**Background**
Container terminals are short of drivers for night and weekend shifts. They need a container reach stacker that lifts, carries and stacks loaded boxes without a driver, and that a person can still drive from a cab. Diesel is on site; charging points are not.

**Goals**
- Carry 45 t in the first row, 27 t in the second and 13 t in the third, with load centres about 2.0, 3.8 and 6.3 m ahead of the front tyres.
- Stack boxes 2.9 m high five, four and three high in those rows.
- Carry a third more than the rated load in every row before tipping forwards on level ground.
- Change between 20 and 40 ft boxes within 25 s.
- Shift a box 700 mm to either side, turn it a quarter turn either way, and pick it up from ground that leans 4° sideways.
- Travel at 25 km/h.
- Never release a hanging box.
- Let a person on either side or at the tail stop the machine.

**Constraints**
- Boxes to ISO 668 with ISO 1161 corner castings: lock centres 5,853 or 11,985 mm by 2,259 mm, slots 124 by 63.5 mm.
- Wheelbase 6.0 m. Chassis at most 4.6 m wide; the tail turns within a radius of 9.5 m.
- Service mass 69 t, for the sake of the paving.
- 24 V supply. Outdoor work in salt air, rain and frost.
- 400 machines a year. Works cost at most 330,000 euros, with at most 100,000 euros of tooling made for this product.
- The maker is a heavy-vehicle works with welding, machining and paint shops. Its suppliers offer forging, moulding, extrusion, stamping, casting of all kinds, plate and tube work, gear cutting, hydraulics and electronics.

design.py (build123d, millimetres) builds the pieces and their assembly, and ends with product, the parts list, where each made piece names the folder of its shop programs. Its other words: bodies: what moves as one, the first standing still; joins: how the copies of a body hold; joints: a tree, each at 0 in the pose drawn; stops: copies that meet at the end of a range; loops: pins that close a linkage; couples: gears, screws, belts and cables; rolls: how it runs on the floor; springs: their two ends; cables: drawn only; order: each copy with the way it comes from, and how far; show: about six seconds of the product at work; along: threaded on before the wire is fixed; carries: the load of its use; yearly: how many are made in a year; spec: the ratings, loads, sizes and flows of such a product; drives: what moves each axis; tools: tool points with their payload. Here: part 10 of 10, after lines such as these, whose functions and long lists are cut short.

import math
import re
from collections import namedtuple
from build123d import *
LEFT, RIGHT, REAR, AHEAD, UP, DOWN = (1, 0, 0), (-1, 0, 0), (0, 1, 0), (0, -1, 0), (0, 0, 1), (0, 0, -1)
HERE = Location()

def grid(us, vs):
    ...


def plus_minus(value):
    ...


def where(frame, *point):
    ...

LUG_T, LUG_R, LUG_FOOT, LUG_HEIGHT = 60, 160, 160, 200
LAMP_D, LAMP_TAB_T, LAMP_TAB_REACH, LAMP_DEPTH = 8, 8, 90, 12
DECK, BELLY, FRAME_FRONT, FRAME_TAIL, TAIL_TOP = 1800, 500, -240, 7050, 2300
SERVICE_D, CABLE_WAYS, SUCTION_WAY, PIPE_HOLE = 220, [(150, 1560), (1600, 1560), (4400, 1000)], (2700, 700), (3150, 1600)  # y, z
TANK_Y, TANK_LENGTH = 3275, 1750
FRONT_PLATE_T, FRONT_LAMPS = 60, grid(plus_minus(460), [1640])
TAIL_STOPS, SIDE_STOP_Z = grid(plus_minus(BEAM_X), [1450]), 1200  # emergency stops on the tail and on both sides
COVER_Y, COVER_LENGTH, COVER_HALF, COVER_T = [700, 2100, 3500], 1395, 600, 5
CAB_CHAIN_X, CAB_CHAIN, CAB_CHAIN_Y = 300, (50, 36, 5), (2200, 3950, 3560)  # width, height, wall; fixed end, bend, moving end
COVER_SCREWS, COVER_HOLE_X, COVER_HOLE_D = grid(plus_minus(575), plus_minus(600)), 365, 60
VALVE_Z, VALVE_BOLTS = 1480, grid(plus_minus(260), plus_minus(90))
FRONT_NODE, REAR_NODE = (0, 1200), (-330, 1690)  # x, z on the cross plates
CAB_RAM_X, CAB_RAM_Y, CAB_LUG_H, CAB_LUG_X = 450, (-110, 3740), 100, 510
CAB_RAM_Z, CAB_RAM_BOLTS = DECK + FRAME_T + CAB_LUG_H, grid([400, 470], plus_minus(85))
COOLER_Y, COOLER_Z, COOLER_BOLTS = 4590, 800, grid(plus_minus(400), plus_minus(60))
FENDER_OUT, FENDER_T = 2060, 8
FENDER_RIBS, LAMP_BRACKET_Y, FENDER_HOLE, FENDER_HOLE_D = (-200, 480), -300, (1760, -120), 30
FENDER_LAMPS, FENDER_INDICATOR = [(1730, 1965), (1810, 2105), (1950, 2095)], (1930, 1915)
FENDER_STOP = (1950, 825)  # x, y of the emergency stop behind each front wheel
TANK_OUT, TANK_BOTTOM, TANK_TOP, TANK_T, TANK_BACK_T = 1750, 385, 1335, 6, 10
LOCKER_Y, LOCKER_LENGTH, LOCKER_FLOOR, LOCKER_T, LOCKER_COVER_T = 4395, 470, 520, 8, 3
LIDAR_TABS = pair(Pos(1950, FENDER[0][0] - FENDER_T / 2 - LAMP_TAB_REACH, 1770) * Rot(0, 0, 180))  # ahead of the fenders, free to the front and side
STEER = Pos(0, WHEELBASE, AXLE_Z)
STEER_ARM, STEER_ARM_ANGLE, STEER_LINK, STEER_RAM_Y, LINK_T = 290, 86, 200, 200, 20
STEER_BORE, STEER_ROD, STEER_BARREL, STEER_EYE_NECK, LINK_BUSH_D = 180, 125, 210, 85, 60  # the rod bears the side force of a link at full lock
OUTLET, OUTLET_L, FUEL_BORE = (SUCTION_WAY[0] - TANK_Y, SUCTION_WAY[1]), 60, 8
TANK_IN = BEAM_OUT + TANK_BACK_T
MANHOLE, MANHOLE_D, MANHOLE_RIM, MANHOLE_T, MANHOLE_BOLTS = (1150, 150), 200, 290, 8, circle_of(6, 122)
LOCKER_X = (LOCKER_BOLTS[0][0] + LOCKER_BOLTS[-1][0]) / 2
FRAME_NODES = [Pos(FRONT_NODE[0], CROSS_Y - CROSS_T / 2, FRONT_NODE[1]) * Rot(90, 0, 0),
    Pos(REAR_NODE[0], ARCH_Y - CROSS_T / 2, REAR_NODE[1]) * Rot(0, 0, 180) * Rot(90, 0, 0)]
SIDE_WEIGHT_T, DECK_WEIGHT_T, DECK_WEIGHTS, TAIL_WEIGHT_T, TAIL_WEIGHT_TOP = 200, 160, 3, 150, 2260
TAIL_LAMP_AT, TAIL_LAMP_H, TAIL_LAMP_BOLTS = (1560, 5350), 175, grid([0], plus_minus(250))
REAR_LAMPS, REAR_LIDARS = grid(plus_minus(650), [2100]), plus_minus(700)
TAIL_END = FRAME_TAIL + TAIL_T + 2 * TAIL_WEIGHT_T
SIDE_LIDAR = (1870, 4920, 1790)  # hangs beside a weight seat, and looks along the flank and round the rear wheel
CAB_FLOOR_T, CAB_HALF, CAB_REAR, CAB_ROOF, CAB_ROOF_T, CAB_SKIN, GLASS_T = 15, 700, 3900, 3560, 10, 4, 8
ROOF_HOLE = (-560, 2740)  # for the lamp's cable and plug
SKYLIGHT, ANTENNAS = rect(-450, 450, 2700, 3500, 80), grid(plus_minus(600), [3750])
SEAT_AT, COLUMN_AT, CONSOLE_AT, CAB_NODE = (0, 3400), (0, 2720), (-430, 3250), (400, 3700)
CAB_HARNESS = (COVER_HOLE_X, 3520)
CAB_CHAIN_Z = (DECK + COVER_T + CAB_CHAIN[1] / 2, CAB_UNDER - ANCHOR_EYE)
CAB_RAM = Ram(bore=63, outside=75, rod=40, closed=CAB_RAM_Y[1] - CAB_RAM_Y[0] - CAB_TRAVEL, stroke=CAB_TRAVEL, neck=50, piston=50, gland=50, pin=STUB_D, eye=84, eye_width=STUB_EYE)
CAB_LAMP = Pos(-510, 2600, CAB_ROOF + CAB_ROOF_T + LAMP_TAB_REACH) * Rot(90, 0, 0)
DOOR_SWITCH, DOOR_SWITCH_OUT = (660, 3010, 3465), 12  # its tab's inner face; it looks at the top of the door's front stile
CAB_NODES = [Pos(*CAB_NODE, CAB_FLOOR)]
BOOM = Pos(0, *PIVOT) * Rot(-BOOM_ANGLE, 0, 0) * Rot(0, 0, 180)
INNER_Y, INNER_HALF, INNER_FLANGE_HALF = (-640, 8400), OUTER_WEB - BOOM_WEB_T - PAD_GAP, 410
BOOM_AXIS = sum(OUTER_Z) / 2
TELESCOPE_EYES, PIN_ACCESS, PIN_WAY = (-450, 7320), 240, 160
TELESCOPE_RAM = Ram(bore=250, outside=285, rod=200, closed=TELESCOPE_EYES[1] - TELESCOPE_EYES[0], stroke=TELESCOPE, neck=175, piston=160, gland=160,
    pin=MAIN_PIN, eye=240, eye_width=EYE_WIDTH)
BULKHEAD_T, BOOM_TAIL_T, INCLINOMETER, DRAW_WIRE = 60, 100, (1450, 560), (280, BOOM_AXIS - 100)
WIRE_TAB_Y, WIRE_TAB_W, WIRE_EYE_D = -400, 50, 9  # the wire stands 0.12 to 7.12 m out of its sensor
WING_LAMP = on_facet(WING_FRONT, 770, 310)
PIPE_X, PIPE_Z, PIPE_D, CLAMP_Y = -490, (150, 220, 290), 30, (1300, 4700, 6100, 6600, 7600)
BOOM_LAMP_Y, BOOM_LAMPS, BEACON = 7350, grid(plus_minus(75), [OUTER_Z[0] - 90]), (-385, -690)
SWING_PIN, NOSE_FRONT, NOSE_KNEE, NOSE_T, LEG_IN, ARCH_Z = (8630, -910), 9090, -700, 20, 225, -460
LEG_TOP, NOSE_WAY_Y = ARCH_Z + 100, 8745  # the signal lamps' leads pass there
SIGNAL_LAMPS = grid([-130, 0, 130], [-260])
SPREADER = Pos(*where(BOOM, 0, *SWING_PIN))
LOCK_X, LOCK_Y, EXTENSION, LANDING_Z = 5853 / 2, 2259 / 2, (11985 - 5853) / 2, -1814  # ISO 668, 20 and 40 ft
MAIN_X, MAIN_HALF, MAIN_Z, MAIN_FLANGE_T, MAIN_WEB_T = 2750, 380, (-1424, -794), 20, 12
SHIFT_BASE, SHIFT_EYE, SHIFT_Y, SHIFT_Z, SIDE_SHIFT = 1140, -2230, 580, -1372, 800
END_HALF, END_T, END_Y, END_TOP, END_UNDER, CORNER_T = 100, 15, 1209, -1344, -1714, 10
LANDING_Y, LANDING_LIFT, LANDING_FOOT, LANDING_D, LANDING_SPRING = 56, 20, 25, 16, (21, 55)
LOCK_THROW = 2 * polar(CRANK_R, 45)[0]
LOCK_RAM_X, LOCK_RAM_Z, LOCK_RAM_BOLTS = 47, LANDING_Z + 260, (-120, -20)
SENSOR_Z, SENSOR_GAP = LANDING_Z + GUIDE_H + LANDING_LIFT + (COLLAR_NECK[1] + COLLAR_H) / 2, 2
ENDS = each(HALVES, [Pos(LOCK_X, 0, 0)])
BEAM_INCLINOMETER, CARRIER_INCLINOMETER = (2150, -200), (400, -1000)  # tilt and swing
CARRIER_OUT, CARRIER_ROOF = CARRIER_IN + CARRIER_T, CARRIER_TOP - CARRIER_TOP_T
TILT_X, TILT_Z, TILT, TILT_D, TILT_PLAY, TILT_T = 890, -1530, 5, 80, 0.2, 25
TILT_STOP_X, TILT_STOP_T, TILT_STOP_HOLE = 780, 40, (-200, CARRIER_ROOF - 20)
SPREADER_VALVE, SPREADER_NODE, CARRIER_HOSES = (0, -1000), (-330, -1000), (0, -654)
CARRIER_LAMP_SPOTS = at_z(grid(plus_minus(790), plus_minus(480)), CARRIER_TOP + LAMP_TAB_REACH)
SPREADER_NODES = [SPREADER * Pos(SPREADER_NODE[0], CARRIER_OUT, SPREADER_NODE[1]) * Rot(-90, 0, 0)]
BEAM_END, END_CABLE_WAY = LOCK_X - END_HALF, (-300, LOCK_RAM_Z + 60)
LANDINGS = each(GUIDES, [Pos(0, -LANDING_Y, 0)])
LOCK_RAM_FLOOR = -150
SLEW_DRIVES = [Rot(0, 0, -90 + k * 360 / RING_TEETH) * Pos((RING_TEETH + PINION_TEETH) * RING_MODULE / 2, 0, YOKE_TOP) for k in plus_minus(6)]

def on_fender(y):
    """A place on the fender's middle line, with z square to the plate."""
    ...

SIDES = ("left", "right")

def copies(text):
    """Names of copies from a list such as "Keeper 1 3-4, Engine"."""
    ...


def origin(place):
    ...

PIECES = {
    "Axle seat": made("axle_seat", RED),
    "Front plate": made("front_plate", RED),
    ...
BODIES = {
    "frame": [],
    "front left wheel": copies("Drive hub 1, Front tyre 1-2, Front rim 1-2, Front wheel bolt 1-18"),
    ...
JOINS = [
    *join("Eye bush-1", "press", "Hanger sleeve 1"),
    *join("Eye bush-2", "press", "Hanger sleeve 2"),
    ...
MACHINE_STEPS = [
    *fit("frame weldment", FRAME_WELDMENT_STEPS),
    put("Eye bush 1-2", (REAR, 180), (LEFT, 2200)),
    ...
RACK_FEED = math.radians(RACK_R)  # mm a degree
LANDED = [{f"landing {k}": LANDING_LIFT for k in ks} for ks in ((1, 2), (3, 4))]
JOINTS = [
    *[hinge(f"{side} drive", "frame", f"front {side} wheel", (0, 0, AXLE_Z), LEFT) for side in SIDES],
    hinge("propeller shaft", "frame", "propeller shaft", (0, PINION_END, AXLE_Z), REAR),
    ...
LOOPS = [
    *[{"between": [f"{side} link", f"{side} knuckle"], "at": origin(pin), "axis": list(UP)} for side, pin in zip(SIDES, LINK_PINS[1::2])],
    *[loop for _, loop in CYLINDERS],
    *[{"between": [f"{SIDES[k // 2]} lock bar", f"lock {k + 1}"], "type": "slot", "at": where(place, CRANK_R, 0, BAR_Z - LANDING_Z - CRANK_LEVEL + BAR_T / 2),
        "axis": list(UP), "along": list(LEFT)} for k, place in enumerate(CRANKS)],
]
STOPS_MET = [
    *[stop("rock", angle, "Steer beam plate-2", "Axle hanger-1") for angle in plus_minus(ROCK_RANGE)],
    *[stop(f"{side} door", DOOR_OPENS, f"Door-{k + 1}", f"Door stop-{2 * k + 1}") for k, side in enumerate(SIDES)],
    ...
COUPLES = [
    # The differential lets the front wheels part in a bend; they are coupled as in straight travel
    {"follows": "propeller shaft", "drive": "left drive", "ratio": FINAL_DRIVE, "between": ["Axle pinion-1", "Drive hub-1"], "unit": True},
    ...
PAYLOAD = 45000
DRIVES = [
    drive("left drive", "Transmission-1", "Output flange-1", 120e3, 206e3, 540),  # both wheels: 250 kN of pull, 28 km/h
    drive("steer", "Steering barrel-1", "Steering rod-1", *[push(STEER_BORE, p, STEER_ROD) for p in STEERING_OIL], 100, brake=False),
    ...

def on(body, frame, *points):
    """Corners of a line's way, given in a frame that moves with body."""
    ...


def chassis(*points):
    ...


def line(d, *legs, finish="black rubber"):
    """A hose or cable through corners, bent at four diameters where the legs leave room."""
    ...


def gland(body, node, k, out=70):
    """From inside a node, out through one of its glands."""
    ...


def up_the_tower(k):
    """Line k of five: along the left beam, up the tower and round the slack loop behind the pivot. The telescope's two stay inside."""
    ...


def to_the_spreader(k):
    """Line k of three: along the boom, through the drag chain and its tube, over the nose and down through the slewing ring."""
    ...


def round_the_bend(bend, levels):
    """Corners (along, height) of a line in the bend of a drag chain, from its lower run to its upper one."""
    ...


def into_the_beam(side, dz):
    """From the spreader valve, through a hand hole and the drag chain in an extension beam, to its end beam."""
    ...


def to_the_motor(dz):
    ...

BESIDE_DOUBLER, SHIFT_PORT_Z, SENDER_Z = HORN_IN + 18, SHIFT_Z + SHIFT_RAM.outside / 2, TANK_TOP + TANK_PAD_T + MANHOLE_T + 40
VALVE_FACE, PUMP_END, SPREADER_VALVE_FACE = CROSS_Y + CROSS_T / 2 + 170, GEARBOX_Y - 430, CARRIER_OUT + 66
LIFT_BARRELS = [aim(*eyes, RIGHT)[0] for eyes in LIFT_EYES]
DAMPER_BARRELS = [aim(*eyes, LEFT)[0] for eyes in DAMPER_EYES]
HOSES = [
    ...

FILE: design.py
    *[line(16, chassis((190, VALVE_FACE, 1535 + d), (190, 1360, 1535 + d), (420 + d, 1360, 1665), (420 + d, 900, 1665), (COVER_HOLE_X + d, COVER_Y[0], 1665),
        (COVER_HOLE_X + d, COVER_Y[0], CAB_RAM_Z + d), (COVER_HOLE_X + d, 100, CAB_RAM_Z + d), (CAB_RAM_X - CAB_RAM.outside / 2, 30, CAB_RAM_Z + d)))
        for d in plus_minus(9)],
    *[line(38, chassis((190, VALVE_FACE, 1380 + 40 * k)), up_the_tower(k),
        on("outer boom", BOOM, (-DRAW_WIRE[0], -1100, z), (-DRAW_WIRE[0], -200, z), (-TELESCOPE_RAM.outside / 2, -200, z)))
        for k, z in enumerate((BOOM_AXIS - 22, BOOM_AXIS + 22))],
    *[line(PIPE_D, chassis((190, VALVE_FACE, 1456 + 32 * k)), up_the_tower(2 + k), to_the_spreader(k),
        on("carrier", SPREADER, (90 - 60 * k, 620, -960), (90 - 60 * k, SPREADER_VALVE_FACE, -960))) for k in (0, 1)],
    *[line(20, on("yoke", SPREADER, (0, -200, 270 + y)), on("yoke", SPREADER * place, (-200, y, 560), (80, y, 560), (80, y, 425))) for place in SLEW_DRIVES
        for y in plus_minus(25)],
    *[line(20, on("inner boom", BOOM, (-way * 70, 9150, 30), (-way * 300, 9280, 60)),
        on(f"{side} damper barrel", barrel, (way * 150, 300, 620), (way * 220, 60, 300), (way * 60, 0, 300)))
        for side, way, barrel in zip(SIDES, (1, -1), DAMPER_BARRELS)],
    *[line(16, on("carrier", SPREADER, (x, SPREADER_VALVE_FACE, -1060), (x, SHIFT_Y + 30, -1060)),
        on("rear shift barrel", SPREADER, (x, SHIFT_Y, SHIFT_PORT_Z))) for x in (20, 50)],
    *[line(16, on("carrier", SPREADER, (110 + d, SPREADER_VALVE_FACE, -1060), (110 + d, 580, -1060), (960 + d, 580, -560), (960 + d, -580, -560),
        (820 + d, -580, -1100)), on("front shift barrel", SPREADER, (820 + d, -SHIFT_Y, SHIFT_PORT_Z))) for d in (0, 24)],
    *[line(20, to_the_motor(dz)) for dz in (0, 30)],
    *[line(16, on("carrier", SPREADER, (-100 + dz, SPREADER_VALVE_FACE, -1040)), into_the_beam(k, dz),
        on(f"{side} beam", end, (LOCK_RAM_X, y, -1400), (LOCK_RAM_X, y, LOCK_RAM_Z + 28))) for k, (side, end) in enumerate(zip(SIDES, ENDS))
        for dz, y in ((0, -155), (22, -25))],
    # Fuel both ways, urea, intake air, exhaust with its tail pipe, and coolant both ways.
    line(16, chassis((TANK_IN - OUTLET_L, *SUCTION_WAY), (330, *SUCTION_WAY), (330, 3500, 760), (140, 3500, 900))),
    line(10, chassis((150, 3370, 1580), (300, 3370, 1660), (440, 3190, 1680), (880, 3190, 1680), (MANHOLE[0] - 65, TANK_Y + MANHOLE[1], 1520),
        (MANHOLE[0] - 65, TANK_Y + MANHOLE[1], SENDER_Z))),
    line(12, chassis((1100, 2755, 1430), (1050, 2755, 1430), (1050, 3020, 1430), (900, 3130, 1675), (330, 3130, 1675), (330, 3000, 1750), (-330, 3000, 1750),
        (-330, 3150, 1750), (-330, 3150, 1640))),
    line(100, chassis((1250, 3595, 1580), (1250, 3150, 1600), (800, 3150, 1600), (480, 3150, 1600), (350, 3200, 1560), (350, 3420, 1420), (330, 3620, 1420))),
    line(100, chassis((-215, 3420, 1560), (-215, 3150, 1590), (-1060, 3150, 1590)), finish="stainless steel"),
    line(100, chassis((-1250, 2325, 1615), (-1250, 2000, 1615), (-1250, 2000, 700)), finish="stainless steel"),
    line(50, chassis((140, 4225, 1660), (330, 4235, 1700), (400, 4380, 1700), (400, COOLER_Y - 100, 1700))),
    line(50, chassis((140, 4200, 900), (330, 4225, 870), (400, 4380, 870), (400, COOLER_Y - 100, 870))),
]

RIGHT_LOCKER, LEFT_LOCKER = (-LOCKER_X + 230, LOCKER_Y - 115), (LOCKER_X - 220, LOCKER_Y)
TERMINAL_Z = LOCKER_FLOOR + 245
# A level sender's lead branches from the lift cylinder's, and lies along the tank's back, well under the exhaust
SENDER_WAY = [(TANK_IN + 10, 1750), *grid([TANK_IN + 10, 950], [TANK_Y + MANHOLE[1] + 60])]


def from_power_box(dy):
    """Out of the right locker, through the frame's box beam."""
    return chassis((RIGHT_LOCKER[0], RIGHT_LOCKER[1] + dy, 720), (-900, RIGHT_LOCKER[1] + dy, 720), (-880, LOCKER_Y + dy, 1000), (-450, LOCKER_Y + dy, 1000))


def to_left_locker(dy):
    """From the power box, under the fan and through the other box beam."""
    return from_power_box(dy) + chassis(*[(x, LOCKER_Y + dy, z) for x, z in ((-450, 720), (450, 720), (450, 1000), (880, 1000))])


# Supply: two 12 V batteries in series and the 110 A alternator feed the power box (isolator, fuses, safety relay, contactors). Its rails:
#   starter 24 V 600 A, 70 mm2, with a return from the engine block; computer, lidars and cameras 24 V 25 A, always live; nodes 24 V 10 A each, behind the contactors; lamps 24 V 35 A, in four fused lines.
# The stop buttons (both fenders, both lockers, two on the tail, console), the radio stop and the fields of the six lidars open both channels of the safety relay: the contactors drop the valve
# rail, all valves centre, the springs apply the parking and slewing brakes, and the twistlocks stay as they are.
# Each node has six 1 A coil drivers, four inputs and a CAN link; its second gland carries a loom that branches to what it serves:
#   front node: lift, telescope and cab coils, two coils each; inputs: brake pressures. Rear node: steering, service and parking brake coils,
#   spreader supply, start; inputs: both channels of the steering sensor. Cab node: relays of lamps, beacon and travel alarm; inputs: joystick, pedals, seat switch, and
#   both door switches in series: the cab's coils get current only while both doors are shut.
#   Spreader node: side shift, extension and lock coils; inputs: four landing switches. Engine, gearbox, slewing drives, the sensors of
#   extension motor, lift, side-shift and lock cylinders, tilt shafts, inclinometers, level senders and
#   draw-wire sensor are on the CAN bus; lidars, cameras and antennas go to the computer.
# Each thin line is a cable of several cores. Plugs, cable ties and wipers are left out
WIRING = [
    line(18, chassis(*[(LEFT_LOCKER[0], LOCKER_Y + y, TERMINAL_Z + z) for y, z in ((-55, 0), (-55, 70), (55, 70), (55, 0))])),
    *[line(18, to_left_locker(way * 50),
        chassis((LEFT_LOCKER[0], LOCKER_Y + way * 175, 900), (LEFT_LOCKER[0], LOCKER_Y + way * 175, TERMINAL_Z)), finish=finish)
        for way, finish in ((1, "red rubber"), (-1, "black rubber"))],
    line(18, from_power_box(-25), chassis((-440, 4280, 1180), (-440, 3550, 1180), (-345, 3550, 1130)), finish="red rubber"),
    line(18, from_power_box(-70), chassis((-410, 4260, 1140), (-410, 3750, 1140), (-230, 3750, 1140))),
    line(14, from_power_box(-8), chassis((-450, 4300, 1330), (-450, 4150, 1330), (-375, 4150, 1330)), finish="red rubber"),
    line(14, chassis((RIGHT_LOCKER[0], LOCKER_Y - 40, 640), (-960, LOCKER_Y - 40, 640), (-960, LOCKER_Y + 115, 640), (RIGHT_LOCKER[0], LOCKER_Y + 115, 640))),
    line(12, from_power_box(10), chassis((-450, 4420, 740), (-400, 4765, 740), (-365, 4765, 1450), (-365, 4896, 1450)),
        gland("frame", FRAME_NODES[1], 0)[::-1]),
    line(12, gland("frame", FRAME_NODES[1], 1), chassis((-295, 5200, 1450)),
        on("steer axle", STEER, (0, -450, -320), (0, 430, -320), (0, 430, 0), (0, STEER_RAM_Y + STEER_BARREL / 2, 0))),
    line(12, chassis((-295, 4896, 1500), (-295, 4790, 1450), (-370, 4790, 720), (-440, 4400, 720), (-480, 4250, 850), (-480, 1330, 850), (-114, 1170, 1100),
        (-114, 1170, VALVE_Z - 190))),
    line(12, from_power_box(28), chassis((-480, 4250, 880), (-480, 1300, 880), (-125, 1300, 930), (-125, 984, 930)), gland("frame", FRAME_NODES[0], 1)[::-1]),
    line(12, gland("frame", FRAME_NODES[0], 0), chassis((125, 984, 930), (125, 1170, 930), (114, 1170, VALVE_Z - 190))),
    line(12, chassis((-480, 3000, 880), (-420, 2900, 1740), (-100, 2650, 1740), (-100, 2650, 1700))),
    line(12, chassis((-480, 3800, 880), (-400, 3800, 1250), (-230, 3800, 1250))),
    line(12, chassis((-480, 2050, 880), (-450, 2000, 1720), (COVER_HOLE_X, COVER_Y[1], 1720), (COVER_HOLE_X, COVER_Y[1], 1900), (CAB_CHAIN_X, 2030, 1900),
        (CAB_CHAIN_X, 2070, CAB_CHAIN_Z[0]), *[(CAB_CHAIN_X, *spot) for spot in round_the_bend(CAB_CHAIN_Y[1], CAB_CHAIN_Z)]),
        on("cab", HERE, (CAB_CHAIN_X, 3420, CAB_CHAIN_Z[1]), (COVER_HOLE_X, 3420, 1920), (*CAB_HARNESS, 1920)), gland("cab", CAB_NODES[0], 1, 115)[::-1]),
    line(12, gland("cab", CAB_NODES[0], 0), on("cab", HERE, (435, 3050, 2071), (-250, 3050, 2071), (-250, 3250, 2150), (-340, 3250, 2150))),
    *[line(8, on("cab", HERE, (435, 3400, 2071), (590, 3400, 2071), (590, 3800, 2140), (590, 3800, 3500), (x, y, 3500), (x, y, CAB_ROOF + 2)))
        for x, y in ANTENNAS],
    line(PIPE_D, chassis((125, 1170, 1100), (260, 1380, 1100)), up_the_tower(4), to_the_spreader(2), on("carrier", SPREADER, (-200, 620, -760))),
    line(12, on("carrier", SPREADER, (-200, 620, -760)), gland("carrier", SPREADER_NODES[0], 0, 130)[::-1]),
    line(12, gland("carrier", SPREADER_NODES[0], 1, 110), on("carrier", SPREADER, (-365, 580, -825), (-130, 580, -950), (-130, SPREADER_VALVE_FACE, -950))),
    line(8, on("cab", HERE, (0, 3050, 2071), (COLUMN_AT[0], COLUMN_AT[1] + 150, 2071))),
    *[line(8, on("yoke", SPREADER, (0, -200, 270)), on("yoke", SPREADER * place, (-200, 0, 560), (80, 0, 560), (80, 0, 425))) for place in SLEW_DRIVES],
    line(6, on("cab", HERE, (-590, 3800, 3500), (ROOF_HOLE[0], 3600, 3500), (*ROOF_HOLE, 3500), (*ROOF_HOLE, 3640)),
        on("cab", CAB_LAMP, (0, 0, -70), (0, 0, -LAMP_TAB_T))),
    *[line(5, on("cab", HERE, (way * 590, 3800, 3500), (way * 590, *DOOR_SWITCH[1:]), (way * (DOOR_SWITCH[0] - DOOR_SWITCH_OUT), *DOOR_SWITCH[1:])))
        for way in (1, -1)],
    line(8, to_the_motor(55)),
    line(6, on("main beam", SPREADER, (2300, 220, -635), (BEAM_INCLINOMETER[0], 0, MAIN_Z[1] + 18), (BEAM_INCLINOMETER[0], BEAM_INCLINOMETER[1] + 30, MAIN_Z[1] + 18))),
    line(6, on("carrier", SPREADER, (130, 640, -945), (CARRIER_INCLINOMETER[0], 560, CARRIER_INCLINOMETER[1]), (CARRIER_INCLINOMETER[0], CARRIER_OUT + 35, CARRIER_INCLINOMETER[1]))),
    line(6, on("carrier", SPREADER, (-130, 580, -950), (-700, SHIFT_Y + 30, -1150)), on("rear shift barrel", SPREADER, (-960, SHIFT_Y, -1250), (-960, SHIFT_Y, SHIFT_PORT_Z))),
    line(6, on("carrier", SPREADER, (130, 640, -945), (1010, 580, -560), (1010, -580, -560)), on("front shift barrel", SPREADER, (1000, -SHIFT_Y, -1250), (1000, -SHIFT_Y, SHIFT_PORT_Z))),
    # To the tilt shafts, round the foot of the carrier's rear wall.
    *[line(6, on("carrier", SPREADER, start, *[(way * (TILT_X - 160), y, z) for y, z in ((498, -1150), (498, -1640), (395, -1640))]),
        on("tilt frame", SPREADER, (way * TILT_X, 300, -1640), (way * TILT_X, 300, TILT_Z - TILT_D / 2)))
        for way, start in ((1, (130, 640, -945)), (-1, (-130, 580, -950)))],
    *[line(8, on(f"{side} beam", end, (-20, *END_CABLE_WAY), (LOCK_RAM_X, -300, LOCK_RAM_Z), (LOCK_RAM_X, LOCK_RAM_FLOOR - 20, LOCK_RAM_Z)))
        for side, end in zip(SIDES, ENDS)],
    *[line(8, chassis((way * 125, 1170, 930), (way * 300, 1500, 1300), (way * 300, 1572, 1492), (way * 850, 1572, 1492)),
        on(f"{side} lift barrel", barrel, (way * 200, 190, 575), (way * 70, 190, 575))) for side, way, barrel in zip(SIDES, (1, -1), LIFT_BARRELS)],
    # Lamps, lidars and stop buttons of the chassis.
    *[line(10, chassis((way * 125, 984, 930), (way * 250, 700, 1300), (way * 400, 150, 1560), (way * 830, 150, 1560), (way * 830, 150, 1780),
        (way * FENDER_HOLE[0], 150, 1780), (way * FENDER_HOLE[0], FENDER_HOLE[1], 1780), (way * FENDER_HOLE[0], FENDER_HOLE[1], 2030))) for way in (1, -1)],
    *[line(6, chassis((way * FENDER_HOLE[0], FENDER_HOLE[1], 2030), (way * x, -200, max(z, 2010)), (way * x, -270, z),
        (way * x, LAMP_BRACKET_Y + LAMP_TAB_T / 2, z))) for way in (1, -1) for x, z in (*FENDER_LAMPS, FENDER_INDICATOR)],
    *[line(6, chassis((way * FENDER_HOLE[0], 0, 1780), (way * FENDER_HOLE[0], -90, 1650), (x, -350, 1680), (x, y, 1700), (x, y, z)))
        for way, (x, y, z) in zip((1, -1), map(origin, LIDAR_TABS))],
    *[line(6, chassis((math.copysign(400, x), 150, 1560), (x, -100, z), (x, FRAME_FRONT - FRONT_PLATE_T + 8, z))) for x, z in FRONT_LAMPS],
    *[line(6, chassis((way * FENDER_HOLE[0], 150, 1780), (way * FENDER_STOP[0], 300, 1780), (way * FENDER_STOP[0], 600, 1780),
        *[where(on_fender(FENDER_STOP[1]), way * FENDER_STOP[0], 0, z) for z in (-30, -FENDER_T / 2)])) for way in (1, -1)],
    *[line(6, chassis((math.copysign(400, x), 7000, 2480), (x - math.copysign(130, x), TAIL_END + 20, 2400), (x - math.copysign(130, x), TAIL_END + 20, z),
        (x - math.copysign(32, x), TAIL_END + 20, z))) for x, z in TAIL_STOPS],
    *[line(6, start, chassis((way * 1550, LOCKER_Y, SIDE_STOP_Z), (way * (TANK_OUT - LAMP_TAB_T), LOCKER_Y, SIDE_STOP_Z)))
        for way, start in ((1, to_left_locker(-85)), (-1, chassis((-880, LOCKER_Y, 1000))))],
    *[line(6, chassis((way * 790, 1572, 1492), *[(way * x, y, TANK_TOP + 20) for x, y in SENDER_WAY], (way * SENDER_WAY[-1][0], SENDER_WAY[-1][1], 1470),
        (way * MANHOLE[0], TANK_Y + MANHOLE[1], 1470), (way * MANHOLE[0], TANK_Y + MANHOLE[1], SENDER_Z))) for way in (1, -1)],
    *[line(8, chassis((-295, 5200, 1450), (way * 250, 5080, 1700), (way * 300, 5080, 2480), (way * 400, 7000, 2480), (x, TAIL_END - 200, 2400),
        (x, TAIL_END - TAIL_WEIGHT_T / 2 - 48, TAIL_WEIGHT_TOP + 12))) for way, x in zip((1, -1), REAR_LIDARS)],
    *[line(8, chassis(*[(way * x, y, z) for x, y, z in ((250, 5080, 1700), (400, 5130, 1740), (900, 5130, 1740), (1750, 5030, 1765), (1840, 5030, 1850),
        (*SIDE_LIDAR[:2], 1850), SIDE_LIDAR)])) for way in (1, -1)],
    line(6, chassis((-365, 4896, 1450), (0, 4885, 1500), (0, 4885, REAR_NODE[1] - 35))),
    *[line(6, chassis((math.copysign(400, x), 7000, 2480), (x - math.copysign(110, x), TAIL_END + 40, 2400), (x - math.copysign(110, x), TAIL_END + 40, z),
        (x - math.copysign(60, x), TAIL_END + 40, z))) for x, z in REAR_LAMPS],
    *[line(6, chassis((way * 400, 7000, 2480), (way * 1000, 6500, 2316), (way * 1480, 6360, 2316), (way * TAIL_LAMP_AT[0], TAIL_LAMP_AT[1] + 340, 2316)))
        for way in (1, -1)],
    # Sensors and lamps of the boom; the thin line is the draw wire, which the sensor's spring drum pays out over the stroke.
    line(8, on("outer boom", BOOM, (-BESIDE_DOUBLER, -900, 200), (-200, -900, 20), (DRAW_WIRE[0], -900, 20), (DRAW_WIRE[0], -590, 20),
        (DRAW_WIRE[0], -590, DRAW_WIRE[1] - 65))),
    line(2, on("outer boom", BOOM, (DRAW_WIRE[0], TELESCOPE_EYES[0] - LUG_HEIGHT + 130, DRAW_WIRE[1])),
        on("inner boom", BOOM, (DRAW_WIRE[0], WIRE_TAB_Y, DRAW_WIRE[1])), finish="steel"),
    line(6, on("outer boom", BOOM, (-BESIDE_DOUBLER, -800, 200), (-470, -800, 840), (BEACON[0] - 22, BEACON[1], 840))),
    line(10, on("outer boom", BOOM, (-BESIDE_DOUBLER, -900, 200), (BESIDE_DOUBLER, -900, 180), (BESIDE_DOUBLER, 1100, 180), (480, 1300, 220), (480, 6900, 220),
        (480, 7200, -200), (0, 7250, -230))),
    *[line(6, on("outer boom", BOOM, (way * 485, INCLINOMETER[0], 290 - 35 * (way + 1)), (way * 450, INCLINOMETER[0], INCLINOMETER[1] - 30)))
        for way in (1, -1)],
    *[line(6, on("outer boom", BOOM, (way * 485, 2750, 255 - 35 * way), (way * WING_LAMP[0], *WING_LAMP[1:]))) for way in (1, -1)],
    *[line(6, on("outer boom", BOOM, (0, 7250, -230), (x, 7290, z), (x, BOOM_LAMP_Y - LAMP_TAB_T, z))) for x, z in BOOM_LAMPS],
    *[line(6, on("inner boom", BOOM, (0, 9000, -620), (x / 10, NOSE_WAY_Y, ARCH_Z), (x / 10, NOSE_WAY_Y, z), (x, 8550, z), (x, INNER_Y[1] + 8, z)))
        for x, z in SIGNAL_LAMPS],
    # Lamps, landing switches and cameras of the spreader.
    *[line(6, on("carrier", SPREADER, (0, 0, CARRIER_HOSES[1]), *[(u * x, math.copysign(TILT_STOP_HOLE[0], y), TILT_STOP_HOLE[1]) for u in (0.75, 1.13)],
        (1.13 * x, math.copysign(TILT_STOP_HOLE[0], y), z), (1.13 * x, y + 60, z), (x, y + 60, z), (x, y + LAMP_TAB_T, z))) for x, y, z in CARRIER_LAMP_SPOTS],
    *[line(10, on("carrier", SPREADER, (-130, 580, -950)), into_the_beam(k, -22),
        on(f"{side} beam", end, (-20, *END_CABLE_WAY), (-END_HALF - 50, *END_CABLE_WAY))) for k, (side, end) in enumerate(zip(SIDES, ENDS))],
    *[line(5, on(f"{side} beam", end, (-END_HALF - 50, *END_CABLE_WAY), (-END_HALF - 50, math.copysign(800, y), SENSOR_Z - 30),
        (-END_HALF - 50, y, SENSOR_Z - 30), (-END_HALF - 50, y, SENSOR_Z), (-END_HALF - 18, y, SENSOR_Z))) for side, end in zip(SIDES, ENDS)
        for y in plus_minus(LOCK_Y - LANDING_Y)],
    *[line(6, on(f"{side} beam", end, (-END_HALF - 50, *END_CABLE_WAY), (-END_HALF - LAMP_TAB_REACH, -700, -1500),
        (-END_HALF - LAMP_TAB_REACH, -700, -1560))) for side, end in zip(SIDES, ENDS)],
]

product = {
    "name": "Autonomous container reach stacker, 45 t",
    "yearly": 400,
    "pieces": PIECES,
    "bodies": BODIES,
    "joins": JOINS,
    "joints": JOINTS,
    "loops": LOOPS,
    "stops": STOPS_MET,
    "couples": COUPLES,
    "rolls": {"along": list(AHEAD), "wheels": [["left drive", "Front tyre-1"], ["right drive", "Front tyre-3"], ["left rear wheel", "Rear tyre-1"],
        ["right rear wheel", "Rear tyre-2"]]},
    "springs": [
        {"copy": f"Landing spring-{k + 1}", "from": [f"landing pin {k + 1}", where(place, 0, 0, LANDING_LIFT - 5)],
            "to": [f"{SIDES[k // 2]} beam", where(place, 0, 0, LANDING_LIFT - 5 + LANDING_SPRING[1])]}
        for k, place in enumerate(LANDINGS)
    ],
    "cables": HOSES + WIRING,
    "drives": DRIVES,
    "tools": [{"on": "Main bottom-1", "at": where(SPREADER, 0, 0, LANDING_Z), "payload_kg": PAYLOAD}],
    "order": MACHINE_STEPS,
    "show": [
        {"move": {"roll": 1500, "extension": math.floor(0.99 * EXTENSION / RACK_FEED)}, "seconds": 1.5},
        {"move": {**LANDED[0], **LANDED[1]}, "seconds": 0.2},
        {"move": {"left locks": LOCK_THROW, "right locks": LOCK_THROW}, "seconds": 0.3},
        {"move": {"lift": 34, "swing": 34, "telescope": 5000}, "seconds": 2},
        {"move": {"rotation": 30, "side shift": 600, "tilt left": 2, "steer": 150, "cab": 1000}, "seconds": 1.5},
        {"move": {"rotation": -30, "side shift": -600, "tilt left": 0, "steer": 0}, "seconds": 1.5},
    ],
    "carries": [{"on": copies("Twistlock 1-4"), "newtons": 9.81 * PAYLOAD}],
    "spec": {"grams": 69e6, "volts": 24},
}
